**Hand-over after the customer visit: bag stacking**

The customer fills woven sacks of up to 50 kg and stacks them by hand in a dusty hall. They want a column palletizing robot, a floor-standing column with a cantilever arm, complete with its bag gripper. We expect to sell 120 a year.

**The job**
- Sacks are up to 700 mm long, 300 to 450 mm wide and 170 mm thick. They are laid lengthwise and crosswise.
- Rate: 400 sacks an hour, continuously, each placed within 5 mm.
- Sacks arrive on a roller table, 700 mm high. Its rollers stand at 80 mm pitch with 30 mm gaps, free to 100 mm below the sack.
- There is a pallet on each side of the table, up to 80° round from it. Sack centres lie 1,150 to 1,800 mm from the column's axis.
- Pallets are 144 mm high. The stack reaches 1,600 mm above the floor.

**The place**
- Clear height is 3.2 m.
- The fixed base may take 1.1 m by 1.1 m of concrete floor.
- The complete machine may weigh 1,100 kg, because the plant's own truck sets it in place.
- Supply is 380 V three-phase, with 5 kW for the drives, and air at 0.6 MPa. The cabinet, fence and conveyors belong to the cell.

**Other needs**
- The customer's other tools fit six M8 screws on a 100 mm circle, and must fit this robot too.
- After a stop or a power failure, neither the arm nor the sack may come down.
- Drives and cables must be replaceable without dismantling the machine.

## Design

**What hangs at the end of the arm**

I allow 35 kg for the gripper, so the wrist carries 85 kg, or 834 N. I make the full reach 2,000 mm, to have some in hand over the 1,800 asked. Most of what follows comes from these two numbers.

The first question is what turns. If the arm slews on the lifting carriage, the column can stand still, but the slewing ring (53 kg) and its drive (about 26 kg) must then be lifted with every sack. If the whole column turns, its tube adds only about 180 kg × 0.352² / 3 = 7 kg m², against 85 × 2.0² = 340 kg m² for sack and gripper. So the column turns, on a ring on top of the base.

For the radial movement I compare a telescoping arm with an elbow. A single slide with 650 mm of stroke needs a tail that sweeps behind the column, and nested slides put bearings and mass at the tip. I choose an elbow: 1,170 mm to the joint and 830 mm beyond it. Folded to 120° it brings the sack in to 1,042 mm. A fourth vertical axis at the wrist turns the sacks crosswise. Slew, elbow and wrist all stand upright, so gravity loads only the lift motor.

**Lifting 180 kg with a 2 kW motor**

Carriage, arm, forearm and gripper come to about 130 kg, or 180 kg with a sack. Without a counterweight the motor holds 1.77 kN all day. It gives 9.55 N m × 20 × 0.8 / 0.0633 m = 2.4 kN, so holding alone would take three quarters of it. A 115 kg weight inside the column cuts the loaded difference to 65 kg, or 0.64 kN.

A rack on the column would put the motor and gearbox, 21 kg, on the carriage. I put them on the column's top and use two 10B-1 roller chains over a double sprocket. The chains carry 1.8 kN and break at about 44 kN. At 100 rpm the sprocket gives 660 mm/s.

Chains cannot push. If the arm lands hard on its lower buffers, the counterweight runs on upward, so it has two polyurethane springs of its own under the head plate.

The column is a 360 mm square tube with an 8 mm wall. Bending does not set this size. Inside must fit the 260 × 160 mm weight, and beside it a cable duct behind a folded guard. Travel is 1,620 mm and the carriage is 316 mm high, which makes 1,936 mm on 2,000 mm rails. The arm's moment at the rails is about 2.2 kN m. Over the 219 mm between blocks that gives 10 kN, or 5 kN a block at rest. A slewing ramp's 1,570 N m over 250 mm makes it about 8 kN, against size 30's dynamic rating of 38.7 kN.

**Arm and elbow**

The arm is a 140 × 6 mm square tube. Its weakest section is at the first hand hole: 1.9 kN m / 93 cm³ gives about 20 MPa, without counting the two ribs on top. The forearm, 110 × 70 × 4 mm, sees 0.53 kN m / 17.8 cm³ = 30 MPa at its hand hole. These low stresses keep the arm stiff.

A belt from the column could drive the elbow, but it would add stretch over almost a metre. Motor and reducer at the joint weigh about 14 kg and add 14 × 1.17² = 19 kg m² to the slew, which I accept. The cycloidal reducer bears 1,660 N m of tilting moment against about 0.8 kN m. The drive's 385 N m bring some 65 kg m² up to 119°/s in 0.35 s. At the wrist, 100 N m reach 180°/s in about 0.2 s.

**Turning and stopping the column**

I estimate the whole slewing inertia at 480 kg m². Stopping from 75°/s in 0.4 s takes 480 × 1.31 / 0.4 = 1,570 N m, against a peak of 1,600, so there is little to spare. At the 1,800 mm asked, 65 kg m² less leaves 1,360 N m; further out a longer ramp would keep that margin. Four such ramps in a 9 s cycle average 1,570 × √(1.6 / 9) = 660 N m, against 1,000 rated. The pinion sees a quarter of the peak, about 400 N m, and its reducer is rated for 520.

The reducer stands on a slotted plate, which sets the backlash. The plate is 262 mm wide and comes out through a 270 mm door in the column's foot. Polyurethane blocks inside the ring stop an overrun of 420 J; their estimated 31 kN is still to be tested.

**Holding a woven sack**

Suction leaks through woven cloth and draws in dust. The table's gaps invite fingers, so two combs of seven swing under the sack. Each finger is 12 mm thick at 80 mm pitch, with 9 mm to spare on each side, and dips 273 − 225 = 48 mm below the sack, where 100 are free. If half the sack lies on one comb's tips, it takes 250 N × 0.128 m = 32 N m, and the air cylinder gives 85. A third cylinder presses a pad on the sack with up to 290 N, and half of that on each comb makes it (250 + 145) N × 0.128 m = 51 N m. The combs' shafts move along slotted beams to take sacks of 344, 396, 448 or 500 mm.

The valves close in their centre position when power fails, so the combs stay where they are while the trapped air holds. All four motors have spring-applied brakes. The lift's holds 16 N m × 20 / 0.0633 m = 5 kN.

**Making 120 a year**

At this number I weld frames from sawn tube and laser- or plasma-cut S235 plate, since castings would need patterns for large, simple shapes. The welded column is stress relieved. Its flange face is then cut in the same clamping as the rail pads, so that the rails stand square to the ring. Reducers, ring, rails, chains, cylinders and motors are bought.

**Leads that twist, bend and come out again**

The leads hang in a loop under the ring, at least 650 mm free. Half the slew range, 90°, then twists them 138° a metre, and torsion-grade leads take 180. Those for the arm rise past the weight guard and cross over in a drag chain; corrugated hoses take those that go further over the elbow and the wrist. The motors' leads end in plugs and are drawn in through the door and hatches.

**Building and servicing it**

Base, ring and column go together first, then the slewing drive through the door, the lift drive on top, the arm, the chains, the forearm and the gripper. For chain work the carriage sits on its buffers, and a 24 mm bar through one slab holds the counterweight. The bar is kept in the base.

**Check against the brief**

- Payload of 50 kg: rails, elbow and drives carry it by the loads above. The tilting load on the wrist reducer and the combs' hold in a hard slewing stop are to be tested.
- Reach of 1,150 to 1,800 mm: met, 1,042 to 2,000 mm. Swing of 80° each way: met, 90°.
- Stack of 1,600 mm: met. At the top the shut fingers hang at 1,832 mm and dip about 30 as they open. At the bottom they stand at 212 mm, and still clear the 144 mm pallet as they open.
- Sack size: met. Width is up to 500 mm, and thickness 190 mm under the comb hubs. Of the 700 mm length, 492 lie on the fingers and the ends are free.
- 400 an hour: the bottom layer is slowest. It takes 4.5 s of lifting, 3.0 s of slewing and 1.2 s of gripping, 8.7 s in all by my estimate, against the 9 s allowed: to be tested.
- Placing within 5 mm: to be tested. Tooth play of 0.2 mm at 180 mm radius is 2.2 mm at full reach, and on the bottom layer a sack drops about 85 mm. Beside sacks already laid it drops about 215 mm, since the combs swing outward and must open above them. Before release the reducers' play and the arm's sway must be added up, and the combs changed if the drop shifts a sack.
- Height: met, 2,920 mm. Base: met, 940 × 920 mm. Mass: met, about 935 kg.
- Power: met for the mean draw, since the motors, 4.9 kW in all, do not give their rated power all the time: lifting takes 0.64 kN × 0.66 m/s = 0.42 kW, slewing starts 2 × 411 J / 9 s = 0.09 kW; short peaks are to be tested. They run on 380 V, the wrist's on 220 V from one phase and neutral, which the customer has yet to confirm. Air: met, the cylinders are sized at 0.6 MPa.
- Tool pattern: met, six M8 on 100 mm in a flat face. A 76 mm spigot and a 6 mm dowel on the flange would shut out every tool without room for them, so the gripper's plate carries both: a ring pressed into it centres the gripper in the flange's recess, and the dowel goes into a slot there.
- Arm and sack held after a stop: provided for by brakes for the arm. Missed for the sack, since only trapped air keeps the combs shut, and a leak or a torn hose could drop it on someone; leakage is to be tested, and each comb cylinder must get a spring-applied rod lock before release, and its rear fork must move back to make room, since open combs leave only 21 mm of rod bare. Still to be worked out are a lock that holds at least 51 N m / 0.056 m = 910 N, for sack and pad together, the air line that releases it, and the fork's new place, since its screws then run into the valves' feet and the cylinder comes close to the other comb's shaft. The model doesn't have the locks yet.
- Replacing drives and cables: met for the motors, the slewing and lift drives and the leads, by the door, hatches and plugs. Met also for the elbow and wrist reducers, which lift out upward. The elbow's, 159 mm across, leaves its 178 mm housing while the forearm, first propped and then unscrewed from below, stays in place. The wrist's, 118 mm in a 124 mm hub, follows once the gripper is off, as for a change of tool.
- Dust: to be tested. The ring and blocks are sealed and a bellows covers the rails above the carriage, but below it they are bare, and must get a second one unless the blocks' seals pass.

Two more weak spots remain. Elbow and wrist have no hard stops, and past 120° of elbow only the controller's zones keep the gripper off the drag chain and base. Both joints must get stops before release, the elbow's at 120°. The last 70 mm of lift at each end run at creep speed, and the first sacks on a pallet are laid there, so the test of the rate must time them too. The estimate leaves 0.3 s for this, so creep must reach about 275 mm/s, or the lower switch must move down.

design.py (build123d, millimetres) builds the pieces and their assembly, and ends with product, the parts list, where each made piece names the folder of its shop programs. Its other words: bodies: what moves as one, the first standing still; joins: how the copies of a body hold; joints: a tree, each at 0 in the pose drawn; stops: copies that meet at the end of a range; loops: pins that close a linkage; couples: gears, screws, belts and cables; cables: drawn only; order: each copy with the way it comes from, and how far; show: about six seconds of the product at work; stands: false if it is held, hung or bolted down; mounted: what a wall, door or bench holds; slings: cloth or cord fast to two bodies; carries: the load of its use; yearly: how many are made in a year; spec: the ratings, loads, sizes and flows of such a product; drives: what moves each axis; tools: tool points with their payload. Part 1 of 5:

FILE: design.py
"""Four-axis column palletizer for 50 kg bags: slewing column, chain lift, elbow arm, wrist and comb gripper."""
import math
from collections import namedtuple

from build123d import *


# ---------------------------------------------------------------- pose and travel
slew_angle, elbow_angle, comb_angle = 15, -49, 48
wrist_angle = -slew_angle - elbow_angle
arm_z, arm_l, forearm_l = 1380, 1170, 830
slew_swing, elbow_swing, wrist_swing = 90, 140, 180
lift_down, lift_up = 590, 1030
clear = {4: 4.5, 5: 5.5, 6: 6.6, 8: 9, 10: 11, 12: 13.5, 16: 17.5}  # clearance holes, ISO 273
coarse = {4: 0.7, 5: 0.8, 6: 1, 8: 1.25, 10: 1.5, 12: 1.75, 16: 2}
play, lead_in, dowel_grip, dowel_play = 0.05, 0.5, 0.02, 0.03
diamond_land = 1.5  # what stays round on each side of a diamond pin
edge_break, plasma_break, cover_break = 0.5, 1, 0.3  # chamfers on open edges: laser-cut or sawn, plasma-cut, and of thin sheet
mark_d, mark_depth, drill_point = 4, 1, 0.3  # zero marks of elbow and wrist

# ---------------------------------------------------------------- base
base_w, base_h, base_top_t, base_bore = 650, 400, 20, 130  # the top's thickness and bore
foot_w, foot_l, foot_t, foot_r, foot_edge = 185, 920, 15, 20, 420
anchor_edge, anchor_h, anchor_hole, transport_y, transport_hole = 25, 115, 18, 280, 14
post_w, post_t, post_r, vent_d = 80, 4, 8, 6
wall_t, wall_inset = 8, 4
wall_w, wall_h, wall_y = base_w - 2 * post_w, base_h - base_top_t - foot_t, base_w / 2 - wall_inset
hatchway_w, hatchway_h = 410, 290
base_rib_w, base_rib_h, base_rib_x, rib_toe, stow_at = 190, 300, 100, 20, (128, 55)
base_cover_w, base_cover_h, cover_t, conduit_z, conduit_hole, conduit_d = 478, 350, 2, 110, 42, 36
base_cover_screws = [(x, y) for x in (-226, 226) for y in (-140, 0, 140)]
pocket_w, pocket_h, pocket_l, pocket_t, pocket_r = 149, 85, 470, 8, 10
panel_w, panel_h, panel_y, panel_t = 250, 260, -130, 6
power_x, encoder_x, control_x, earth_x, inlet_top, inlet_pitch, inlet_lead = -65, -10, 40, -105, 205, 45, 1.5
loop_clamp_d, loop_clamp_xs, loop_clamp_up, loop_r, conduit_bracket_w, conduit_bracket_over = 26, (power_x, encoder_x), 15, 70, 30, 20
air_inlet_at, air_inlet_hole, dump_w, dump_l, dump_h, dump_pitch = (100, 160), 18, 40, 90, 55, 76
stop_r, stop_angle, stop_w, stop_h, stop_l, stop_base_t, stop_up = 130, 30, 70, 50, 80, 5, 26
wedge_w, wedge_h, wedge_tap_l = 60, 50, 26
dog_angle, dog_r, dog_w, dog_t, dog_back, dog_gap = 128, 133, 60, 25, 30, 3
home_d, home_l, home_r, home_angle = 12, 60, 128, 50.5

# ---------------------------------------------------------------- slewing ring and its drive
ring_d, race_d, ball_d, ring_gap, outer_h, inner_h, ring_seat = 570, 470, 20, 8, 56, 50, 2
ring_screws, outer_pcd, inner_pcd = 20, 524, 410
module, ring_teeth, pinion_teeth, backlash = 5, 72, 18, 0.1
seat_in_d = 340
pinion_y = -module * (ring_teeth - pinion_teeth) / 2
pinion_z, pinion_w, pinion_h, pinion_hub, pinion_bore, pinion_key = 414, 35, 66, 64, 40, 12
slew_box, slew_box_l, slew_box_pilot, slew_box_pcd, slew_shaft_l, slew_ratio = 142, 165, 130, 165, 82, 40
end_washer_d, end_washer_t, end_sink_d = 50, 10, 22.4
flange_t = 20
flange_z = base_h + ring_gap + outer_h - ring_seat
column_foot = flange_z + flange_t
drive_w, drive_d, drive_t, drive_screw_x, drive_pitch, drive_slide, drive_window = 262, 148, 15, 112, 80, 2, 110
drive_z = column_foot + drive_t
ring_plug_d, ring_plug_l, ring_plug_lead = 24, 12, 1.5
nipple_d, nipple_thread_l, nipple_at, grease_pipe_l, grease_pipe_in, grease_pipe_hole = 10, 5.5, (82, -26), 40, 8, 14  # placed from the pinion's axis

# ---------------------------------------------------------------- column
column_w, column_t, column_r, column_top = 360, 8, 16, 2678
face_at = column_w / 2
gusset_w, gusset_h, gusset_y, gusset_toe = 45, 225, 112, 6
door_w, door_z0, door_z1, window_r = 270, 482, 908, 12
foot_cover_w, foot_cover_z, foot_cover_h, foot_cover_d, foot_cover_lip, foot_cover_pitch = 350, 499, 411, 35, 28, 140
hatch_w, hatch_h, hatch_window, hatch_zs, hatch_screws = 150, 140, 100, (1370, 1795, 2265), (130, 120)
chain_window, chain_window_z = 110, 2565  # behind the bellows
high_pocket_d, high_pocket_h, high_pocket_t, high_pocket_z = 220, 130, 4, 2098
tab_l, tab_w, tab_t, tab_y, tab_holes = 130, 45, 6, -125, (-30, 50)
eye_w, eye_t, eye_y, eye_z, eye_pitch = 124, 10, 50, 1932, 88
lug_r, lug_out, lug_hole = 45, 25, 40
clamp_y, clamp_out, earth_z = -140, 30, 526
bundle_d, bundle_zs, clamp_d, clamp_zs = 34, (610, 1400), 19, (2045, 2595)  # clamps inside the column
well_clamp_at, earth_d, wire_d = (-100, -40), 5, 4
head_t, head_front, head_screw_x, head_tap_l, cap_t = 15, 240, 100, 18, 4
grommet_hole = 36
rail_x, rail_z, rail_l, rail_pitch, rail_w, rail_h, rail_sink = 125, 616, 2000, 80, 28, 26, 12  # HGR30
rail_holes = [(k - 12) * rail_pitch for k in range(25)]
pad_w, pad_t, pad_lip = 40, 15, 3
block_w, block_l, block_body, block_h, block_gap, block_pitch, block_tap_l = 60, 97.4, 70, 45, 6, 40, 10  # HGH30CA
buffer_d, buffer_h, buffer_x, buffer_y = 40, 50, 58, 212
stop_bar_w, stop_out, stop_t, stop_gusset_x = 280, 58, 12, 25
top_stop_w, top_stop_gap = 200, 38
switch_w, switch_l, switch_t, switch_x, switch_zs, switch_pitch, lead_hole = 24, 50, 12, 74, (714, 2510), 30, 12

# ---------------------------------------------------------------- lift drive and counterweight
shaft_y, shaft_up = 135, 87
shaft_z = column_top + head_t + shaft_up
worm_x, worm_half, worm_offset, worm_foot, worm_top, worm_bell, lift_ratio = -110, 56, 75, 86, 119, 121, 20  # NMRV 075
worm_bore, worm_pilot, worm_pcd, worm_hub = 28, 95, 115, 60
stand_w, stand_angle, stand_skim = 140, (100, 150, 12), 1  # angle 150 x 100 x 12, EN 10056
stand_foot, stand_h, stand_t = (size - stand_skim for size in stand_angle)
stand_tongue, stand_ear, stand_notch_r, stand_screw_xs, stand_pitch = 92, 21, 8, (54, 86), 60
bearing_x, bracket_w, bracket_t, bracket_r, bracket_foot, bracket_over, bracket_screw_x, bracket_pitch, bracket_hole = 105, 160, 8, 10, 73, 62, 158, 100, 36
unit_w, unit_pitch, unit_hole, unit_t, unit_l = 108, 83, 12, 13, 38  # UCF206
shaft_d, collar_d, shaft_end, shaft_tap_l, sprocket_from, sprocket_to, sprocket_hub = 30, 36, 110, 30, -22, 40, 60
key_w, key_h, key_seat, gear_key_l, sprocket_key_l, hub_key_l, crank_key_l = 8, 7, 4, 80, 50, 25, 40  # DIN 6885 A
chain_pitch, chain_links, sprocket_teeth, roller_d, tooth_w, chain_x, link_h = 15.875, 137, 25, 10.16, 9, 15, 14.6  # ISO 606 10B-1
sprocket_r = chain_pitch / 2 / math.sin(math.pi / sprocket_teeth)
chain_front, chain_rear = shaft_y + sprocket_r, shaft_y - sprocket_r
chain_slot = (66, 34)
slab_w, slab_d, slab_t, slabs, shim_t, weight_z = 260, 160, 50, 7, 4, 1560
stack_h = slabs * slab_t + 2 * shim_t
lock_d, lock_z, lock_bar_d, lock_bar_l, lock_bar_lead = 25, 2228, 24, 440, 2
weight_buffer_d, weight_buffer_l, weight_buffer_grip = 50, 160, 0.5
guide_x, guide_d, bush_d, bush_l, bush_rim_d, bush_rim_t, tie_x, tie_l = 105, 20, 25, 30, 32, 3.8, 55, 420
hanger_l, hanger_w, hanger_t = 150, 60, 25
sill_l, sill_w, sill_t, sill_nose, sill_screw_x, sill_pitch, sill_seat = 86, 60, 20, 22, 152, 32, 6
guide_hole, guide_tap_l = guide_d + 0.5, 24
anchor_thread, anchor_eye, anchor_w, anchor_in, anchor_up = 60, 15, 13, 24, 24
well_w, well_d, cable_well = slab_w + 10, slab_d + 10, 108
guard_t, guard_r, guard_x, guard_rear, guard_front, guard_lip_x, apron_x, apron_h = 2, 2.5, 137, -16, 159, 66, -110, 280

# ---------------------------------------------------------------- carriage and arm
carriage_w, carriage_h, carriage_t, carriage_up, block_seat, block_float = 330, 316, 20, 12, 1, 1
carriage_y = face_at + pad_t + block_h - block_seat
arm_root, carriage_top = carriage_y + carriage_t, carriage_up + carriage_h / 2
block_z = (carriage_h - block_l) / 2
shelf_w, shelf_d, shelf_t, tongue_w, tongue_d, notch_d = 180, 43, 15, 70, 54, 19
shelf_top, shelf_bottom = carriage_top, carriage_top - carriage_h
vane_w, vane_t, draw_af, draw_out, draw_tap_l = 25, 8, 19, 20, 45
vane_l, draw_l = carriage_h - 2 * shelf_t, carriage_h - shelf_t + draw_out
stop_bar_z, top_stop_z = arm_z + shelf_bottom - lift_down - buffer_h - stop_t, arm_z + shelf_top + lift_up + buffer_h
arm_w, arm_t, arm_r, arm_short, arm_window = 140, 6, 12, 73, 70
rib_l, rib_h, rib_tip, rib_t, rib_x = 556, 92, 18, 6, 52
rib_holes = [(52, 62), (143, 54), (222, 46), (290, 40), (348, 34), (397, 28), (438, 23), (472, 19), (501, 15), (526, 11)]
hose_y, motor_lead_y, hose_d, hose_thread, small_hose_d, small_thread = 975, 1035, 42, 32, 28, 25
hand_hole, hand_cover, hand_screws, arm_hatch_ys, forearm_hatch_ys = (60, 160), (90, 200), (70, 180), (430, 965), (335, 650)
bellows_w, bellows_front, fold_d, open_folds, sunk_folds, sunk_pitch, frame_t, frame_screw_x, frame_screw_zs = 360, 305, 30, 22, 14, 6, 2, 25, (14, 44)

# ---------------------------------------------------------------- drag chain and its two outlets
drag_pitch, drag_h, drag_w, drag_x, drag_bend, drag_fixed, drag_moving, drag_low = 60, 45, 100, 295, 9, 8, 5, 1030
drag_r = drag_pitch / 2 / math.sin(math.pi / 2 / drag_bend)
drag_free = (-2, 30)  # degrees a link
drag_screws = [(x, z) for x in (-28, 28) for z in (32, 48)]
outlet_w, outlet_t, outlet_r, outlet_y, outlet_z, outlet_end = 80, 3, 6, -5, 1638, 365
outlet_plate, outlet_plate_t, outlet_screws, outlet_hole, outlet_eye, outlet_window = (136, 104), 6, (112, 80), 60, 70, (90, 50)
drag_y = outlet_y + outlet_w / 2 - drag_h / 2
drag_plate_h, drag_plate_t, drag_plate_up, cheek_t, drag_pin = 150, 3, 5, 5, 14
branch_w, branch_t, branch_r, branch_up, branch_window = 100, 4, 8, 5, (112, 54)
branch_y = drag_y + 2 * drag_r + drag_h / 2 + branch_t - branch_w / 2

# ---------------------------------------------------------------- elbow, forearm and wrist (heights from the arm's centre line)
housing_d, housing_bore, housing_z, housing_h, housing_seat = 194, 178, -82, 150, 20
housing_rim_d, housing_rim_h, housing_rim_slope = 200, 6, 6
rv_d, rv_pilot, rv_top, rv_flange, rv_neck, rv_pcd, rv_screws, elbow_ratio = 159, 133, 120, 22, 14, 147, 16, 126  # size 42N
rv_out, rv_out_drop, rv_out_pcd = 110, 30, 80
rv_z = housing_z + housing_seat
adapter_d, adapter_h, adapter_room, adapter_grip, adapter_pilot_h, adapter_tap_l = 172, 70, 80, 30, 5, 24
elbow_hub_d, elbow_hub_bore, elbow_hub_h, elbow_hub_web, spigot_h = 150, 132, 104, 20, 4
grease_plug, grease_tap_l, grease_way, grease_riser, grease_r, grease_drop = 10, 12, 6, 5, 64, 20
elbow_face = rv_z - rv_out_drop
forearm_w, forearm_h, forearm_t, forearm_r, forearm_z, forearm_short = 110, 70, 4, 8, -133, (57, 48)
knee_l, knee_h = 150, 22
forearm_hose_y, wrist_lead_y, wrist_hose_y = 240, 720, 665
wrist_hub_d, wrist_hub_bore, wrist_hub_z, wrist_hub_h, wrist_sunk, wrist_seat = 140, 124, -180, 90, 20, 14
ad_d, ad_pilot, ad_flange, ad_pcd, ad_l, ad_out, ad_out_drop, ad_out_pcd, wrist_ratio = 118, 90, 8, 109, 61, 63, 24, 50, 100  # size 090
ad_z = wrist_hub_z + wrist_sunk + wrist_seat
tool_l, tool_neck, tool_bore, tool_eye, tool_web, tool_d, tool_t, tool_pcd, tool_spigot, tool_spigot_h = 60, 80, 64, 20, 14, 120, 16, 100, 76, 3
ad_dowel_grip, ad_dowel_depth = 0.01, 9  # an m6 dowel in the reducer's H7 hole, and the depth of that hole and of the tool flange's slots
wrist_face = ad_z - ad_out_drop

# ---------------------------------------------------------------- gripper (heights from the top of its plate)
plate_l, plate_w, plate_t, tube_hole, tube_hole_x, dowel_slot = 440, 280, 10, 36, 100, 8
beam_l, beam_w, beam_h, beam_y, beam_screw_xs = 660, 30, 60, 125, (-195, -65, 65, 195)
slot_w, slot_lip, slot_in, slot_side, slot_depth, slot_floor, core_d = 8.2, 2.2, 16, 4.5, 9, 7, 6.8  # 30 series, slot 8
cap_peg_d, cap_peg_l = core_d + 0.04, 8
pillow_h, pillow_l, pillow_w, pillow_t, pillow_pitch, pillow_slot = 36.5, 140, 38, 15, 105, (19, 13)  # UCP205
comb_x, comb_z, comb_shaft_d, comb_shaft_l = 160, -plate_t - beam_h - pillow_h, 25, 390
lever_hub, lever_t, lever_w, lever_l = 70, 15, 18, 195
hub_screw, bar_screw = 6, 6
lever_y = comb_shaft_l / 2 - 17
fingers, finger_pitch, finger_t, finger_w, finger_x, finger_top, finger_low, finger_reach, finger_tip = 7, 80, 12, 16, 12, 85, 241, 140, 7
bar_l, bar_w, bar_t, bar_zs = 510, 25, 10, (100, 180)
crank_r, crank_hub, crank_hub_l, crank_eye, crank_bush, crank_t, ram_y = 61, 50, 40, 26, 14, 15, 70
ram_bore, ram_d, ram_rod, ram_stroke, ram_x, ram_drop = 63, 68, 16, 50, -100, 45
fork_l, fork_w, fork_slot, fork_h, fork_root, fork_pitch, fork_steps = 44, 35, 15.4, 60, 26, 26, 3
pin_d, pin_head_d, pin_head_t, pin_groove, pin_groove_w, pin_tail = 12, 18, 3, 9, 1.15, 3  # groove for DIN 6799 9
press_w, press_t, press_l, press_up, press_bore, press_stroke, press_rods, press_drop, yoke_t = 52, 36, 149, 38, 25, 110, 39, 235, 10
angle_w, angle_t, angle_l, angle_gauge, angle_pitch = 40, 5, 34, 28, 22
presser_l, presser_w, presser_t, presser_r, presser_lip, presser_screws = 260, 200, 3, 4, 20, (22, 26)
valve_x, valve_l, valve_w, valve_h, valve_screw = 175, 130, 64, 44, (22, 57)
hose_clamp_at = (0, 104)

# ---------------------------------------------------------------- servo motors
Plug = namedtuple("Plug", "thread d length mount")  # mount: the thread by which its socket sits in a panel
power_plug, small_plug, signal_plug = Plug(23, 28, 42, 25), Plug(16, 22, 34, 20), Plug(12, 15, 34, 16)
Servo = namedtuple("Servo", "flange flange_t pcd screw pilot shaft shaft_l key body cap plug")
slew_servo = Servo(130, 12, 145, 8, 110, 22, 55, 6, 140, 40, power_plug)
lift_servo = slew_servo._replace(body=155, cap=45)
elbow_servo = Servo(110, 12, 130, 8, 95, 19, 55, 6, 150, 39, power_plug)
wrist_servo = Servo(60, 7, 70, 4, 50, 14, 30, 5, 88, 27, small_plug)
servo_pilot_h, socket_l, socket_thread = 3, 16, 8

# ---------------------------------------------------------------- frames of the links
COLUMN = Rot(0, 0, slew_angle)
PINION = COLUMN * Pos(0, pinion_y, 0)
HEAD = COLUMN * Pos(0, shaft_y, shaft_z) * Plane.YZ.location  # z along the head shaft
WEIGHT = COLUMN * Pos(0, chain_rear, weight_z)
ARM = COLUMN * Pos(0, 0, arm_z)
ELBOW = ARM * Pos(0, arm_l, 0)
FOREARM = ELBOW * Rot(0, 0, elbow_angle)
WRIST = FOREARM * Pos(0, forearm_l, 0)
TOOL = WRIST * Rot(0, 0, wrist_angle) * Pos(0, 0, wrist_face - tool_l)
SIDES = [TOOL, TOOL * Rot(0, 0, 180)]
COMBS = [side * Pos(comb_x, 0, comb_z) * Rot(0, -comb_angle, 0) for side in SIDES]
crank_x, crank_z = comb_x - crank_r * math.sin(math.radians(comb_angle / 2)), comb_z + crank_r * math.cos(math.radians(comb_angle / 2))
ram_z = -plate_t - ram_drop
ram_l = math.hypot(crank_x - ram_x, crank_z - ram_z)
RAMS = [side * Pos(ram_x, ram_y, ram_z) * Rot(0, math.degrees(math.atan2(crank_x - ram_x, crank_z - ram_z)), 0) for side in SIDES]
SLEW_MOTOR = PINION * Pos(0, 0, drive_z + slew_box_l) * Rot(0, 0, 180)
LIFT_MOTOR = COLUMN * Plane((worm_x, shaft_y - worm_bell, shaft_z + worm_offset), (0, 0, -1), (0, -1, 0)).location
ELBOW_MOTOR = ELBOW * Pos(0, 0, rv_z + rv_flange + adapter_h) * Rot(0, 0, -90)
WRIST_MOTOR = WRIST * Pos(0, 0, ad_z + ad_l) * Rot(0, 0, -90)

UP, DOWN, RIGHT, LEFT, FRONT, REAR = (0, 0, 1), (0, 0, -1), (1, 0, 0), (-1, 0, 0), (0, 1, 0), (0, -1, 0)
STANDING, HANGING = (Align.CENTER, Align.CENTER, Align.MIN), (Align.CENTER, Align.CENTER, Align.MAX)
ADD, CUT = Mode.ADD, Mode.SUBTRACT


# ================================================================ helpers
def on(point, normal=UP, x_dir=None):
    """A place on a face, with z along the face's normal."""
    return Plane(point, x_dir or (FRONT if normal[0] else RIGHT), normal).location


def polar(r, degrees):
    return r * math.cos(math.radians(degrees)), r * math.sin(math.radians(degrees))


def circle_of(pcd, count, start=0):
    return [polar(pcd / 2, start + 360 * k / count) for k in range(count)]


def corners(dx, dy):
    return [(sx * dx / 2, sy * dy / 2) for sx in (-1, 1) for sy in (-1, 1)]


def pair(x):
    return [(-x, 0), (x, 0)]


def level(points, z, normal=UP):
    return [on((x, y, z), normal) for x, y in points]


def sink(places, d, depth):
    """Holes into the faces at these places."""
    with Locations(*places):
        Cylinder(d / 2, depth, align=HANGING, mode=CUT)


def zero_mark(place):
    """A drilled dimple."""
    sink([place], mark_d, mark_depth)
    with Locations(place * Pos(0, 0, -mark_depth)):
        Cone(0, mark_d / 2, drill_point * mark_d, align=HANGING, mode=CUT)


def rounds(*steps, mode=ADD, at=Location()):
    """Cylinders (diameter, from, to) on one axis."""
    for d, z0, z1 in steps:
        with Locations(at * Pos(0, 0, z0)):
            Cylinder(d / 2, z1 - z0, align=STANDING, mode=mode)


def brick(xs, ys, zs, mode=ADD):
    with Locations((min(xs), min(ys), min(zs))):
        Box(abs(xs[1] - xs[0]), abs(ys[1] - ys[0]), abs(zs[1] - zs[0]), align=Align.MIN, mode=mode)


def outline(points, plane=Plane.XY):
    with BuildSketch(plane) as sketch:
        with BuildLine():
            Polyline(*points, close=True)
        make_face()
    return sketch.sketch


def half_section(points):
    return outline(points, Plane.XZ)


def rounded(w, h, r, plane=Plane.XY):
    with BuildSketch(plane) as sketch:
        RectangleRounded(w, h, r)
    return sketch.sketch


def box_section(w, h, wall, r, plane=Plane.XY):
    with BuildSketch(plane) as sketch:
        RectangleRounded(w, h, r)
        RectangleRounded(w - 2 * wall, h - 2 * wall, r - wall, mode=CUT)
    return sketch.sketch


def folded(path, t, r, plane):
    """The section of a sheet of thickness t whose middle follows the path, with inside radius r."""
    with BuildSketch(plane) as sketch:
        with BuildLine():
            FilletPolyline(*path, radius=r + t / 2)
        trace(line_width=t)
    return sketch.sketch


def lead_ins(part, *where):
    """The circular edges at these (diameter, height)."""
    return [e for e in part.edges().filter_by(GeomType.CIRCLE) if any(abs(2 * e.radius - d) < 0.01 and abs(e.arc_center.Z - z) < 0.01 for d, z in where)]


def rims(plate):
    """The edges round both faces of a plate."""
    return plate.edges().filter_by(Plane.XY)


def diamond_pin(d, length):
    """Round on two lands at +-y, and relieved toward +-x: it clocks a piece whose centring fit lies along x, whatever the distance between the two."""
    land, waist = diamond_land / 2, 0.35 * d
    with BuildPart() as p:
        rounds((d, 0, length))
        chamfer(p.edges().sort_by(Axis.Z)[-1], lead_in)
        extrude(outline([(waist, 0), (land, d / 2), (-land, d / 2), (-waist, 0), (-land, -d / 2), (land, -d / 2)]), length, mode=Mode.INTERSECT)
    return p.part


def gusset(w, h, toe):
    return outline([(0, 0), (w, 0), (w, toe), (toe, h), (0, h)])


def keyway_top(bore):
    """From the axis to the floor of a hub's keyway, DIN 6885."""
    return bore / 2 + 3.3


def keyway(bore, width, z0, z1):
    brick((0, keyway_top(bore)), (-width / 2, width / 2), (z0, z1), CUT)


def key_slot(length, plane):
    with BuildSketch(plane) as sketch:
        SlotOverall(length, key_w)
    return sketch.sketch


def gear_outline(teeth, tip_r, root_r, thinner):
    """Involute teeth at 20 degrees, one of them on +x; thinner is taken off each at the pitch circle."""
    pitch_r, pressure = module * teeth / 2, math.radians(20)
    base_r = pitch_r * math.cos(pressure)
    involute = lambda a: math.tan(a) - a
    half = lambda r: math.degrees((math.pi * module / 2 - thinner) / 2 / pitch_r + involute(pressure) - involute(math.acos(min(base_r / r, 1))))
    start = max(base_r, root_r)
    radii = [start, (start + tip_r) / 2 - 0.15 * (tip_r - start) * (base_r > root_r), tip_r]
    with BuildSketch() as sketch:
        with BuildLine():
            for k in range(teeth):
                mid, step = 360 * k / teeth, 360 / teeth
                for side in (-1, 1):
                    if base_r > root_r:
                        Spline(*[polar(r, mid + side * half(r)) for r in (start + (tip_r - start) * (n / 6) ** 2 for n in range(7))])
                        Line(polar(root_r, mid + side * half(start)), polar(start, mid + side * half(start)))
                    else:
                        ThreePointArc(*[polar(r, mid + side * half(r)) for r in radii])
                ThreePointArc(polar(tip_r, mid - half(tip_r)), polar(tip_r, mid), polar(tip_r, mid + half(tip_r)))
                ThreePointArc(polar(root_r, mid + half(start)), polar(root_r, mid + step / 2), polar(root_r, mid + step - half(start)))
        make_face()
        if base_r > root_r:  # the fillet that the hob leaves
            fillet([v for v in sketch.vertices() if Vector(v).length < root_r + 0.01], module / 2)
    return sketch.sketch


# ================================================================ base
anchor_holes = corners(foot_w - 2 * anchor_edge, foot_l - 2 * anchor_edge)
transport_holes = [(foot_w / 2 - anchor_edge, s * transport_y) for s in (-1, 1)]
inner_holes, outer_holes = circle_of(inner_pcd, ring_screws), circle_of(outer_pcd, ring_screws)
home_at = [polar(home_r, 90 + s * home_angle) for s in (-1, 1)]
stop_seats = [Rot(0, 0, s * stop_angle) * on((s * stop_l / 2, stop_r, stop_up), (-s, 0, 0)) for s in (-1, 1)]
dog_h = flange_z - base_h - dog_gap
inlet_rows = [inlet_top - k * inlet_pitch for k in range(4)]  # slew, lift, elbow and wrist
inlets = [((power_x, y), s.plug) for y, s in zip(inlet_rows, (slew_servo, lift_servo, elbow_servo, wrist_servo))]
inlets += [((encoder_x, y), signal_plug) for y in inlet_rows] + [((control_x, y), signal_plug) for y in inlet_rows[:2]]  # then the switches, and the gripper
earth_studs, loop_clamp_holes = [(earth_x, y) for y in inlet_rows[2:]], [(x, loop_clamp_up) for x in loop_clamp_xs]
conduit_clamp_at = (conduit_bracket_w / 2, conduit_z - foot_t)
vent = on((-post_w / 2, -post_w / 4, wall_h / 2), LEFT)
dump_feet = [(0, s * dump_pitch / 2) for s in (-1, 1)]
dump_holes = [(air_inlet_at[0] + x, air_inlet_at[1] + y) for x, y in dump_feet]
dump_supply, dump_socket = Pos(0, -14, dump_h + 12), Pos(0, 18, dump_h)
pocket_path = [(pocket_t / 2, foot_t), (pocket_t / 2, pocket_h - pocket_t / 2), (pocket_w - pocket_t / 2, pocket_h - pocket_t / 2), (pocket_w - pocket_t / 2, 0)]


def make_foot_plate():
    """Its outer edge is at +x. The holes beside the fork pocket bolt it to a skid for transport."""
    with BuildPart() as p:
        extrude(rounded(foot_w, foot_l, foot_r), foot_t)
        chamfer(p.edges().group_by(Axis.Z)[-1], edge_break)
        sink(level(anchor_holes, foot_t), anchor_hole, foot_t)
        sink(level(transport_holes, foot_t), transport_hole, foot_t)
    return p.part


def make_corner_post():
    with BuildPart() as p:
        extrude(box_section(post_w, post_w, post_t, post_r), wall_h)
        sink([vent], vent_d, post_t)
    return p.part


def make_base_wall():
    with BuildPart() as p:
        Box(wall_w, wall_h, wall_t, align=STANDING)
    return p.part


def make_rear_wall():
    with BuildPart() as p:
        Box(wall_w, wall_h, wall_t, align=STANDING)
        extrude(rounded(hatchway_w, hatchway_h, window_r), wall_t, mode=CUT)
        sink(level(base_cover_screws, wall_t), 6, wall_t)
    return p.part


def make_base_rib():
    """The counterweight's lock bar is kept in the holes of the two on the left."""
    with BuildPart() as p:
        extrude(gusset(base_rib_w, base_rib_h, rib_toe), wall_t)
        sink(level([stow_at], wall_t), lock_d, wall_t)
    return p.part


def make_base_top():
    with BuildPart() as p:
        extrude(rounded(base_w, base_w, post_r), base_top_t)
        chamfer(p.edges().group_by(Axis.Z)[-1], plasma_break)
        with PolarLocations(base_w / 2, 4):  # the lower edge is chamfered where it overhangs the walls, and stays flush with the posts
            Box(plasma_break * math.sqrt(2), wall_w, plasma_break * math.sqrt(2), rotation=(0, 45, 0), mode=CUT)
        with BuildSketch(Plane.XY.offset(base_top_t)):  # seat and register of the ring's inner race
            Circle((race_d - 1) / 2)
            Circle(seat_in_d / 2, mode=CUT)
        extrude(amount=-ring_seat, mode=CUT)
        sink(level([(0, 0)], base_top_t), base_bore, base_top_t)
        sink(level(inner_holes + home_at, base_top_t), 12, base_top_t)
    return p.part


def make_low_fork_pocket():
    with BuildPart() as p:
        extrude(folded(pocket_path, pocket_t, pocket_r, Plane.XZ), pocket_l / 2, both=True)
        chamfer(p.edges().filter_by(Plane.XZ), edge_break)
    return p.part


def make_base_cover():
    with BuildPart() as p:
        extrude(rounded(base_cover_w, base_cover_h, 4), cover_t)
        chamfer(rims(p), cover_break)
        sink(level(base_cover_screws, cover_t), clear[6], cover_t)
        sink(level([(0, conduit_z - foot_t - wall_h / 2)], cover_t), conduit_hole, cover_t)
    return p.part


def make_inlet_panel():
    """Sockets and dump valve face the cover. The two clamps on its back hold the fixed end of all that twists with the slew."""
    with BuildPart() as p:
        brick((-panel_w / 2, panel_w / 2), (0, panel_h), (0, panel_t))
        for place, plug in inlets:
            sink(level([place], panel_t), plug.mount, panel_t)
        sink(level(earth_studs, panel_t), 6, panel_t)  # these threads, and the spots round them, stay bare of paint
        sink(level(loop_clamp_holes, panel_t), clear[6], panel_t)
        sink(level(dump_holes, panel_t), 4, panel_t)
        sink(level([air_inlet_at], panel_t), air_inlet_hole, panel_t)
    return p.part


def inlet(plug):
    """A round socket that screws into the panel. Its insert, wired to the robot's lead, snaps in from behind."""
    with BuildPart() as p:
        with BuildSketch():
            RegularPolygon(plug.mount / 2 + 2, 6, major_radius=False)
        extrude(amount=socket_l - socket_thread)
        rounds((plug.mount, -panel_t, 0), (plug.thread, 0, socket_l))
    return p.part


def make_conduit_bracket():
    """Stands on the rear wall's sill, and carries the clamp that holds the conduit just inside the cover."""
    with BuildPart() as p:
        brick((0, conduit_bracket_w), (0, conduit_clamp_at[1] + conduit_bracket_over), (0, wall_t))
        fillet(p.edges().filter_by(Axis.Z).group_by(Axis.Y)[-1], 6)
        sink(level([conduit_clamp_at], wall_t), clear[6], wall_t)
    return p.part


def make_dump_valve():
    """The air comes in on top, beside the socket, and leaves through the panel. The silencer is on its side."""
    with BuildPart() as p:
        extrude(rounded(dump_w, dump_l, 4), 4)
        extrude(rounded(dump_w, dump_pitch - 14, 3), dump_h)
        rounds((air_inlet_hole - 2, -18, 0))
        rounds((16, -12, 0), at=dump_supply)
        socket_for(signal_plug, dump_socket)
        rounds((14, 0, 22), at=on((dump_w / 2, 0, dump_h / 2), RIGHT))
        sink(level(dump_feet, 4), clear[4], 4)
    return p.part


def wedge_x(y):
    """Half the slew post's width, at y from the slewing axis."""
    return y * math.tan(math.radians(stop_angle)) - stop_l / 2 / math.cos(math.radians(stop_angle))


def make_slew_post():
    """Stands inside the ring, where the pinion never comes, with a buffer on each flank."""
    side = [(wedge_x(y), y) for y in (stop_r - wedge_w / 2, stop_r + wedge_w / 2)]
    with BuildPart() as p:
        extrude(outline(side + [(-x, y) for x, y in reversed(side)]), wedge_h)
        sink(stop_seats, 10, wedge_tap_l)
    return p.part


def make_slew_stop():
    """A polyurethane block on a steel plate. It takes the 420 J of a loaded arm at full speed in 28 of its length, with 31 kN."""
    with BuildPart() as p:
        extrude(rounded(stop_w, stop_h, 4), stop_l)
        rounds((clear[10], 0, stop_base_t), (18, stop_base_t, stop_l), mode=CUT)
    return p.part


def make_slew_dog():
    """Welded under the column's flange. It passes over a switch, and then meets a buffer with its broad side."""
    with BuildPart() as p:
        Box(dog_t, dog_w, dog_h, align=STANDING)
    return p.part


def make_home_switch():
    with BuildPart() as p:
        rounds((home_d, -home_l, 0), (8, -home_l - 8, -home_l))
    return p.part


# ================================================================ slewing ring and drive
ball_z = ring_gap + ring_seat + 22  # above the inner race's foot


def make_inner_race():
    pitch_r = module * ring_teeth / 2
    with BuildPart() as p:
        rounds((race_d - 1 - 2 * play, 0, inner_h))
        with Locations((0, 0, ball_z)):
            Torus(race_d / 2, ball_d / 2 + play, mode=CUT)
        extrude(gear_outline(ring_teeth, pitch_r + 1.25 * module, pitch_r - 0.8 * module, -backlash), inner_h, mode=CUT)
        sink(level(inner_holes, inner_h), clear[12], inner_h)
        sink(level(inner_holes, inner_h), 20, 13)
    return p.part


def make_outer_race():
    # The balls and their spacers are drawn as one ring, and of the two lip seals only the upper
    drop = ring_gap + ring_seat
    with BuildPart() as p:
        rounds((ring_d, 0, outer_h))
        chamfer(p.edges().filter_by(GeomType.CIRCLE), 1)
        rounds((race_d, 0, outer_h), mode=CUT)
        with Locations((0, 0, ball_z - drop)):
            Torus(race_d / 2, ball_d / 2)
        revolve(half_section([(race_d / 2 - 8, inner_h - drop + 0.2), (race_d / 2 + 1, inner_h - drop + 2), (race_d / 2 + 1, inner_h - drop + 5), (race_d / 2 - 8, inner_h - drop + 2)]))
        sink(level(outer_holes, outer_h), 12, 30)
        rounds((11, -1, 4), (6.5, 4, 12), at=Rot(0, 0, 180 / ring_screws) * on((ring_d / 2, 0, ball_z - drop), RIGHT))  # grease nipple
    return p.part


def make_pinion():
    pitch_r = module * pinion_teeth / 2
    with BuildPart() as p:
        extrude(gear_outline(pinion_teeth, pitch_r + module, pitch_r - 1.25 * module, backlash), pinion_w)
        rounds((pinion_hub, pinion_w, pinion_h))
        rounds((pinion_bore, 0, pinion_h), mode=CUT)
        chamfer(p.edges().filter_by(GeomType.CIRCLE).group_by(Axis.Z)[-1], lead_in)
        keyway(pinion_bore, pinion_key, 0, pinion_h)
    return p.part


def make_end_washer():
    """Draws a hub against its shoulder."""
    with BuildPart() as p:
        rounds((end_washer_d, 0, end_washer_t))
        chamfer(p.edges().filter_by(GeomType.CIRCLE), lead_in)
        with Locations((0, 0, end_washer_t)):
            CounterSinkHole(clear[10] / 2, end_sink_d / 2, counter_sink_angle=90)
    return p.part


def servo_holes(s):
    return circle_of(s.pcd, 4, 45)


def servo_sockets(s):
    """Where the power and the encoder socket stand on the motor's side, and the plug that each takes."""
    return [(on((s.flange / 2, 0, s.body - 15), RIGHT), s.plug), (on((0.38 * s.flange, 0, s.body + s.cap / 2), RIGHT), signal_plug)]


def socket_for(plug, at):
    rounds((plug.thread + 4, -2, socket_l - socket_thread), (plug.thread, 0, socket_l), at=at)


def servo_case(s):
    """Flange on z = 0, shaft toward -z: stator housing with corner flutes, encoder cap and two sockets."""
    flute = s.flange - 2 * (polar(s.pcd / 2, 45)[0] - s.screw)
    with BuildPart() as p:
        extrude(rounded(s.flange, s.flange, s.screw), s.body)
        with BuildSketch(Plane.XY.offset(s.flange_t)):
            with Locations(*corners(s.flange, s.flange)):
                RectangleRounded(flute, flute, s.screw)
        extrude(amount=s.body, mode=CUT)
        with BuildSketch(Plane.XY.offset(s.body)):
            RegularPolygon(0.38 * s.flange, 8, major_radius=False, rotation=22.5)
        extrude(amount=s.cap)
        chamfer(p.edges().group_by(Axis.Z)[-1], s.screw / 2)
        rounds((s.pilot - play, -servo_pilot_h, 0))
        for socket, plug in servo_sockets(s):
            socket_for(plug, socket)
        rounds((s.shaft + 2 * play, -servo_pilot_h, s.body + 10), (s.flange / 2 + 1, 20 - play, s.body - 30 + play), (s.flange / 2 + 1, s.body + 4, s.body + 10), mode=CUT)
        sink(level(servo_holes(s), s.flange_t), clear[s.screw], s.flange_t)
    return p.part


def servo_rotor(s):
    """Keyed shaft, magnet drum and encoder disc."""
    with BuildPart() as p:
        rounds((s.shaft, -s.shaft_l, s.body + 8), (s.flange / 2, 20, s.body - 30), (s.flange / 2 - 4, s.body + 6, s.body + 8))
        chamfer(p.edges().sort_by(Axis.Z)[0], lead_in)
        brick((0, s.shaft / 2 + 2.4), (-s.key / 2, s.key / 2), (-s.shaft_l + 3, -10))
    return p.part


def motor_seat(s, at):
    """Pilot recess and tapped holes of a reducer's motor flange."""
    rounds((s.pilot, -servo_pilot_h - 1, 0), mode=CUT, at=at)
    sink([at * place for place in level(servo_holes(s), 0)], s.screw, 2.25 * s.screw)


def input_hub(s, length):
    """The keyed sleeve that takes a motor's shaft, from 8 below the motor's face."""
    with BuildPart() as p:
        rounds((s.shaft + 14, -length, -8), (s.shaft + 22, -24, -16))
        rounds((s.shaft + 0.02, -s.shaft_l, -8), mode=CUT)
        keyway(s.shaft, s.key + 0.02, -s.shaft_l, -8)
    return p.part


def input_room(s, length, at):
    rounds((s.shaft + 14 + 2 * play, -length - play, 0), (s.shaft + 23, -24 - play, -16 + play), mode=CUT, at=at)


def round_plug(plug):
    with BuildPart() as p:
        rounds((plug.d, 0, 14), (plug.thread + 1, 14, plug.length))
        chamfer(p.edges().sort_by(Axis.Z)[-1], 2)
        rounds((plug.thread, 0, socket_thread + 1), mode=CUT)  # its nut seats on the socket's shoulder
    return p.part


slew_box_holes, slew_input_l, slew_journal, slew_carrier = circle_of(slew_box_pcd, 4, 45), 80, 55, 104


def make_slew_reducer():
    top = Pos(0, 0, slew_box_l)
    with BuildPart() as p:
        extrude(rounded(slew_box, slew_box, 12), 35)
        rounds((slew_box - 4, 35, slew_box_l - 25), (slew_box_pilot - play, -12, 0))
        extrude(rounded(slew_servo.flange, slew_servo.flange, 8, Plane(top)), -25)
        rounds((slew_journal + 2 * play, -12, 20), (slew_carrier + 2, 20 - play, slew_box_l - slew_input_l + 20 + play), mode=CUT)
        input_room(slew_servo, slew_input_l, top)
        motor_seat(slew_servo, top)
        sink(level(slew_box_holes, 0, DOWN), 10, 22)
    return p.part


def make_slew_output():
    shoulder = pinion_z + pinion_h - drive_z
    with BuildPart() as p:
        rounds((pinion_bore - 0.02, -slew_shaft_l, shoulder), (slew_journal, shoulder, 20), (slew_carrier, 20, slew_box_l - slew_input_l + 20))
        input_room(slew_servo, slew_input_l, Pos(0, 0, slew_box_l))
        chamfer(p.edges().sort_by(Axis.Z)[0], lead_in)
        brick((0, pinion_bore / 2 + 3), (0.01 - pinion_key / 2, pinion_key / 2 - 0.01), (-slew_shaft_l + 4, shoulder - 4))
        sink([on((0, 0, -slew_shaft_l), DOWN)], 10, 26)
    return p.part


drive_holes = corners(2 * drive_screw_x, drive_pitch)


def make_drive_plate():
    """Carries the reducer. Its slots set the pinion's backlash, and reducer and pinion come out with it through the door."""
    with BuildPart() as p:
        with BuildSketch():
            RectangleRounded(drive_w, drive_d, 8)
            with Locations(*drive_holes):
                SlotCenterToCenter(2 * drive_slide, clear[12], rotation=90, mode=CUT)
        extrude(amount=drive_t)
        sink(level([(0, 0)], drive_t), slew_box_pilot, drive_t)
        chamfer(lead_ins(p, (slew_box_pilot, drive_t)), lead_in)
        with Locations(*level(slew_box_holes, 0, DOWN)):
            CounterSinkHole(clear[10] / 2, end_sink_d / 2, counter_sink_angle=90)
        sink(level([nipple_at], drive_t), nipple_d, drive_t)
    return p.part


def make_grease_nipple():
    """Reached by the column's door. It gets a stroke of the gun at several places of the slew, and the pinion spreads the grease."""
    with BuildPart() as p:
        with BuildSketch():
            RegularPolygon(5.5, 6, major_radius=False)
        extrude(amount=3)
        rounds((nipple_d, -nipple_thread_l, 0), (5, 3, 7), (6.5, 7, 10.5))
        rounds((2, -nipple_thread_l, 10.5), mode=CUT)
    return p.part


def make_grease_pipe():
    """Leads the grease from the drive plate through the flange, and lays it on the ring's teeth beside the pinion."""
    with BuildPart() as p:
        rounds((nipple_d, -grease_pipe_l, 0))
        rounds((4, -grease_pipe_l, 0), mode=CUT)
    return p.part


def make_ring_plug():
    """One lies flush on each side of the column. As the column slews, each of the inner race's screws comes under one of the two, and a hex bit reaches it."""
    with BuildPart() as p:
        rounds((ring_plug_d, -ring_plug_l, 0))
        chamfer(p.edges().sort_by(Axis.Z)[0], 1)
        hex_socket(ring_plug_d / 2, 0, ring_plug_l / 2)
    return p.part


# ================================================================ column
def on_wall(normal, points, out=0):
    """Places on one of the column's faces: (across, height)."""
    return [on((normal[0] * (face_at + out), u, z) if normal[0] else (u, normal[1] * (face_at + out), z), normal) for u, z in points]


hatch_holes = [(x, z + dz) for z in hatch_zs for x, dz in corners(*hatch_screws)]
foot_cover_holes = [(k * foot_cover_pitch, foot_cover_z + foot_cover_h + foot_cover_lip - 10) for k in (-1, 0, 1)]
eye_screws = corners(eye_pitch, eye_pitch)
eye_holes = [(eye_y + y, eye_z + z) for y, z in eye_screws]
pocket_holes = [(tab_y + y, high_pocket_z) for y in tab_holes]
outlet_holes = [(outlet_y + y, outlet_z + z) for y, z in corners(*outlet_screws)]
clamp_holes = [(clamp_y, z) for z in (*bundle_zs, *clamp_zs, earth_z)]
switch_holes = [(switch_x, z + s * switch_pitch / 2) for z in switch_zs for s in (-1, 1)]
lead_holes = [(switch_x, z) for z in switch_zs]
column_taps = [(REAR, hatch_holes + foot_cover_holes, 6), (RIGHT, eye_holes, 8), (LEFT, eye_holes, 8), (RIGHT, pocket_holes, 8), (LEFT, pocket_holes, 8), (RIGHT, outlet_holes, 6), (FRONT, switch_holes, 4),
               (LEFT, [(clamp_y, earth_z)], 6)]  # the earth stud's thread, and the spot round it inside, stay bare of paint
tooling_holes = foot_cover_holes[::2] + hatch_holes[-3::2]  # in the front wall, to hold the tube on the router
column_holes = [(RIGHT, clamp_holes, clear[6]), (FRONT, [(0, lock_z)], lock_d), (FRONT, lead_holes, lead_hole), (FRONT, tooling_holes, clear[6])]
sill_holes = [(x, chain_rear + y) for x, y in corners(2 * sill_screw_x, sill_pitch)]
drive_taps = [(x, pinion_y + y) for x, y in drive_holes]
ring_plug_holes, grease_pipe_at = pair(inner_pcd / 2), (nipple_at[0], pinion_y + nipple_at[1])


def make_column_flange():
    """Its face and spigot are cut after welding, square to the rails."""
    with BuildPart() as p:
        rounds((ring_d, ring_seat, flange_t))
        chamfer(rims(p), plasma_break)
        rounds((race_d - 2 * play, 0, ring_seat))
        with BuildSketch():  # the counterweight goes in here, and the cables rise behind it
            with Locations((0, chain_rear)):
                RectangleRounded(well_w, well_d, 6)
            Circle(cable_well / 2)
            with Locations((0, pinion_y)):  # the pinion goes down here
                Circle(drive_window / 2)
        extrude(amount=flange_t, mode=CUT)
        sink(level(drive_taps, flange_t), 12, flange_t)
        sink(level(outer_holes, flange_t), clear[12], flange_t)
        sink(level(sill_holes, flange_t), clear[8], flange_t)
        sink(level([well_clamp_at], flange_t), clear[6], flange_t)
        sink(level(ring_plug_holes, flange_t), ring_plug_d, flange_t)
        sink(level([grease_pipe_at], flange_t), grease_pipe_hole, flange_t)
    return p.part

def make_column():
    with BuildPart() as p:
        extrude(box_section(column_w, column_w, column_t, column_r, Plane.XY.offset(column_foot)), column_top - column_foot)
        with BuildSketch(Plane.XZ.offset(face_at)):
            with Locations((0, door_z0)):
                RectangleRounded(door_w, 2 * (door_z1 - door_z0), window_r)
            with Locations(*[(0, z) for z in hatch_zs]):
                RectangleRounded(hatch_window, hatch_window, window_r)
        extrude(amount=-column_t, mode=CUT)
        with BuildSketch(Plane.XZ.offset(-face_at)):  # with the counterweight on its bar, its anchors and connecting links stand behind this window
            with Locations((0, chain_window_z)):
                RectangleRounded(chain_window, chain_window, window_r)
        extrude(amount=column_t, mode=CUT)
        sink(on_wall(RIGHT, [(outlet_y, outlet_z)]), outlet_hole, column_t)
        for normal, points, d in column_taps + column_holes:
            sink(on_wall(normal, points), d, column_t)
    return p.part


def make_column_gusset():
    with BuildPart() as p:
        extrude(gusset(gusset_w, gusset_h, gusset_toe), wall_t)
    return p.part


def make_stop_gusset():
    with BuildPart() as p:
        brick((0, gusset_w), (0, stop_bar_z - column_foot), (0, wall_t))
    return p.part


buffer_holes = [(s * buffer_x, buffer_y - face_at) for s in (-1, 1)]


def stop_plate(width):
    with BuildPart() as p:
        brick((-width / 2, width / 2), (0, stop_out), (0, stop_t))
        fillet(p.edges().filter_by(Axis.Z).group_by(Axis.Y)[-1], 8)
        sink(level(buffer_holes, stop_t), 8, stop_t)
    return p.part


def make_stop_bar():
    return stop_plate(stop_bar_w)


def make_top_stop():
    """Bridges the two chains."""
    with BuildPart() as p:
        add(stop_plate(top_stop_w))
        extrude(rounded(chain_slot[0], 2 * top_stop_gap, 6), stop_t, mode=CUT)
    return p.part


def make_buffer():
    with BuildPart() as p:
        rounds((buffer_d, 0, buffer_h))
        fillet(p.edges().sort_by(Axis.Z)[-1], 4)
        rounds((8, -10, 0))
    return p.part


def rail_pad(lip):
    with BuildPart() as p:
        brick((-rail_l / 2, rail_l / 2), (-pad_w / 2, pad_w / 2), (0, pad_t))
        if lip:
            brick((-rail_l / 2, rail_l / 2), (rail_w / 2, pad_w / 2), (pad_t, pad_t + pad_lip))
        sink(level([(x, 0) for x in rail_holes], pad_t), 8, pad_t)
    return p.part


def make_rail_pad():
    """The right rail is clamped against this pad's lip while its screws are tightened."""
    return rail_pad(True)


def make_plain_pad():
    """The left rail floats on its screws, and is set parallel to the right one with a dial gauge."""
    return rail_pad(False)


def rail_section(grow=0):
    side = [(rail_w / 2, -grow), (rail_w / 2, 8), (10.5, 11), (10.5, 16), (rail_w / 2, 19), (rail_w / 2, 23), (11, rail_h + grow)]
    side = [(y + grow, z) for y, z in side]
    return outline(side + [(-y, z) for y, z in reversed(side)], Plane.YZ)


def make_rail():
    with BuildPart() as p:
        extrude(rail_section(), rail_l / 2, both=True)
        places = level([(x, 0) for x in rail_holes], rail_h)
        sink(places, clear[8], rail_h)
        sink(places, 14, rail_sink)
    return p.part


def make_rail_block():
    """Its grease nipple is on the +x end."""
    with BuildPart() as p:
        brick((-block_body / 2, block_body / 2), (-block_w / 2, block_w / 2), (block_gap, block_h))
        brick((-block_l / 2, block_l / 2), (1 - block_w / 2, block_w / 2 - 1), (block_gap, block_h - 2))
        extrude(rail_section(play), block_l / 2, both=True, mode=CUT)
        sink(level(corners(block_pitch, block_pitch), block_h), 8, block_tap_l)
        rounds((8, 0, 4), (6.5, 4, 12), at=on((block_l / 2, 0, block_h - 9.5), RIGHT))
    return p.part


chain_slots = [(0, chain_front + 3), (0, chain_rear)]
guide_holes = [(s * guide_x, chain_rear) for s in (-1, 1)]
bracket_holes = [(bracket_screw_x, shaft_y + s * bracket_pitch / 2) for s in (-1, 1)]
stand_x, stand_feet = worm_x + worm_half, [(x, s * stand_pitch / 2) for x in stand_screw_xs for s in (-1, 1)]
stand_holes = [(stand_x + x, shaft_y + y) for x, y in stand_feet]
head_taps = [on((s * head_screw_x, head_front, head_t / 2), FRONT) for s in (-1, 1)]
lift_leads_at = [(worm_x, shaft_y - worm_bell - lift_servo.body + 15), (worm_x + 45, -120)]


def make_head_plate():
    with BuildPart() as p:
        brick((-face_at, face_at), (0, head_front), (0, head_t))
        fillet(p.edges().filter_by(Axis.Z).group_by(Axis.Y)[-1], 6)
        with BuildSketch():
            with Locations(*chain_slots):
                RectangleRounded(*chain_slot, 6)
        extrude(amount=head_t, mode=CUT)
        chamfer(p.edges().group_by(Axis.Z)[-1], edge_break)
        sink(level(guide_holes, head_t), guide_hole, head_t)
        sink(level(bracket_holes + stand_holes, head_t), 10, head_t)
        sink(head_taps, 6, head_tap_l)
    return p.part


def make_column_cap():
    with BuildPart() as p:
        brick((-face_at, face_at), (-face_at, 0), (0, cap_t))
        fillet(p.edges().filter_by(Axis.Z).group_by(Axis.Y)[0], column_r)
        chamfer(p.edges().group_by(Axis.Z)[-1], edge_break)
        sink(level(lift_leads_at, cap_t), grommet_hole, cap_t)
    return p.part


foot_cover_relief = 3 * cover_t
foot_cover_across = [(s * (foot_cover_w - cover_t) / 2, z) for s, z in ((-1, foot_cover_d), (-1, cover_t / 2), (1, cover_t / 2), (1, foot_cover_d))]
foot_cover_along = [(0, cover_t / 2), (foot_cover_h - cover_t / 2, cover_t / 2), (foot_cover_h - cover_t / 2, foot_cover_d - cover_t / 2), (foot_cover_h + foot_cover_lip, foot_cover_d - cover_t / 2)]


def make_foot_cover():
    """Its cut edges are broken by hand with a flap disc, since it is too large to tumble and too limp to mill."""
    with BuildPart() as p:
        extrude(folded(foot_cover_across, cover_t, cover_t, Plane.XZ), foot_cover_h - foot_cover_relief, dir=FRONT)
        extrude(folded(foot_cover_along, cover_t, cover_t, Plane.YZ), foot_cover_w / 2 - foot_cover_relief, both=True)
        cut_faces = [face for face in p.faces() if 2 * face.area / sum(edge.length for edge in face.edges()) < cover_t]
        chamfer({edge for face in cut_faces for edge in face.edges() if abs(edge.length - cover_t) > 0.01}, cover_break)
        sink(level([(x, z - foot_cover_z) for x, z in foot_cover_holes], foot_cover_d), clear[6], cover_t)
    return p.part


def make_hatch():
    with BuildPart() as p:
        extrude(rounded(hatch_w, hatch_h, 6), cover_t)
        sink(level(corners(*hatch_screws), cover_t), clear[6], cover_t)
    return p.part


def make_high_fork_pocket():
    """Takes a fork under the head end when the machine travels lying down. Standing, it is lifted by the low pockets or the eyes."""
    with BuildPart() as p:
        extrude(box_section(high_pocket_d, high_pocket_h, high_pocket_t, 2 * high_pocket_t, Plane.YZ), face_at, both=True)
        chamfer(p.edges().filter_by(Plane.YZ), edge_break)
    return p.part


def make_pocket_tab():
    with BuildPart() as p:
        extrude(rounded(tab_l, tab_w, 4), tab_t)
        sink(level([(x, 0) for x in tab_holes], tab_t), clear[8], tab_t)
    return p.part


def make_eye_plate():
    with BuildPart() as p:
        extrude(rounded(eye_w, eye_w, 6), eye_t)
        sink(level(eye_screws, eye_t), clear[8], eye_t)
    return p.part


def make_eye_lug():
    with BuildPart() as p:
        with BuildSketch():
            with BuildLine():
                Polyline((lug_r, lug_out), (lug_r, 0), (-lug_r, 0), (-lug_r, lug_out))
                ThreePointArc((lug_r, lug_out), (0, lug_out + lug_r), (-lug_r, lug_out))
            make_face()
        extrude(amount=stop_t)
        sink(level([(0, lug_out + 8)], stop_t), lug_hole, stop_t)
    return p.part


def cable_clamp(d):
    # Its two halves and their latch are drawn as one ring
    with BuildPart() as p:
        brick((-10, 10), (-10, 10), (0, clamp_out - d / 2))
        rounds((d + 6, -10, 10), at=on((0, 0, clamp_out), FRONT))
        rounds((d, -10, 10), at=on((0, 0, clamp_out), FRONT), mode=CUT)
        sink([on((0, 0, 0), DOWN)], 6, 11)
    return p.part


def make_earth_lug():
    with BuildPart() as p:
        rounds((12, 0, 1))
        brick((0, 12), (-3, 3), (0, 1))
        rounds((6, 10, 22), at=on((0, 0, 3), RIGHT))
        rounds((6.4, 0, 1), mode=CUT)
    return p.part


def make_limit_switch():
    """Its lead leaves by a boot on its back, through the column's wall."""
    with BuildPart() as p:
        extrude(rounded(switch_w, switch_l, 2), switch_t)
        rounds((lead_hole - 1, -column_t / 2, 0))
        places = level([(0, s * switch_pitch / 2) for s in (-1, 1)], switch_t)
        sink(places, clear[4], switch_t)
        sink(places, 8, 4.5)
    return p.part


def grommet(hole, wall):
    """A rim in front of the wall and a bead behind it."""
    with BuildPart() as p:
        rounds((hole + 8, 0, 3), (hole + 0.2, -wall, 0), (hole + 3, -wall - 2, -wall))
        fillet(p.edges().sort_by(Axis.Z)[-1], 1.5)
        rounds((hole - 6, -wall - 2, 3), mode=CUT)
    return p.part


def make_well_guard():
    """Clips over the flange's edge behind the cables."""
    with BuildPart() as p:
        add(grommet(cable_well, flange_t))
        split(bisect_by=Plane.XZ.offset(guard_t - guard_rear))
    return p.part


guard_h = column_top - column_foot
guard_path = [(apron_x, guard_rear), (guard_x, guard_rear), (guard_x, guard_front), (guard_lip_x, guard_front)]
well_notch, sill_notch = (cable_well + 16, 5), (sill_w + 8, sill_t + 4)


def make_weight_guard():
    """Walls the cables off from the counterweight: round its right side all the way up, and behind it over the cable well."""
    with BuildPart() as p:
        extrude(folded(guard_path, guard_t, guard_r, Plane.XY), guard_h, dir=UP)
        behind = (guard_rear - guard_t, guard_rear + guard_t)
        brick((apron_x, guard_lip_x), behind, (apron_h, guard_h), CUT)
        brick((-well_notch[0] / 2, well_notch[0] / 2), behind, (0, well_notch[1]), CUT)
        brick((guard_x - guard_t, guard_x + guard_t), (chain_rear - sill_notch[0] / 2, chain_rear + sill_notch[0] / 2), (0, sill_notch[1]), CUT)
    return p.part


def hose_gland(thread, hose):
    with BuildPart() as p:
        with BuildSketch():
            RegularPolygon(hose / 2 + 4, 6, major_radius=False)
        extrude(amount=8)
        rounds((hose + 7, 8, 30), (thread, -10, 0))
        rounds((thread - 5, -10, 30), (hose + 0.5, 12, 30), mode=CUT)
    return p.part


# ================================================================ lift drive
worm_holes, unit_holes = circle_of(worm_pcd, 4, 45), corners(unit_pitch, unit_pitch)
worm_motor = Plane((-worm_bell, worm_offset, 0), (0, -1, 0), (-1, 0, 0)).location
worm_l, wheel_r = 185, 58
shaft_start = worm_x - worm_hub + 2
bracket_path = [(bracket_t / 2, shaft_up + bracket_over), (bracket_t / 2, bracket_t / 2), (bracket_foot, bracket_t / 2)]
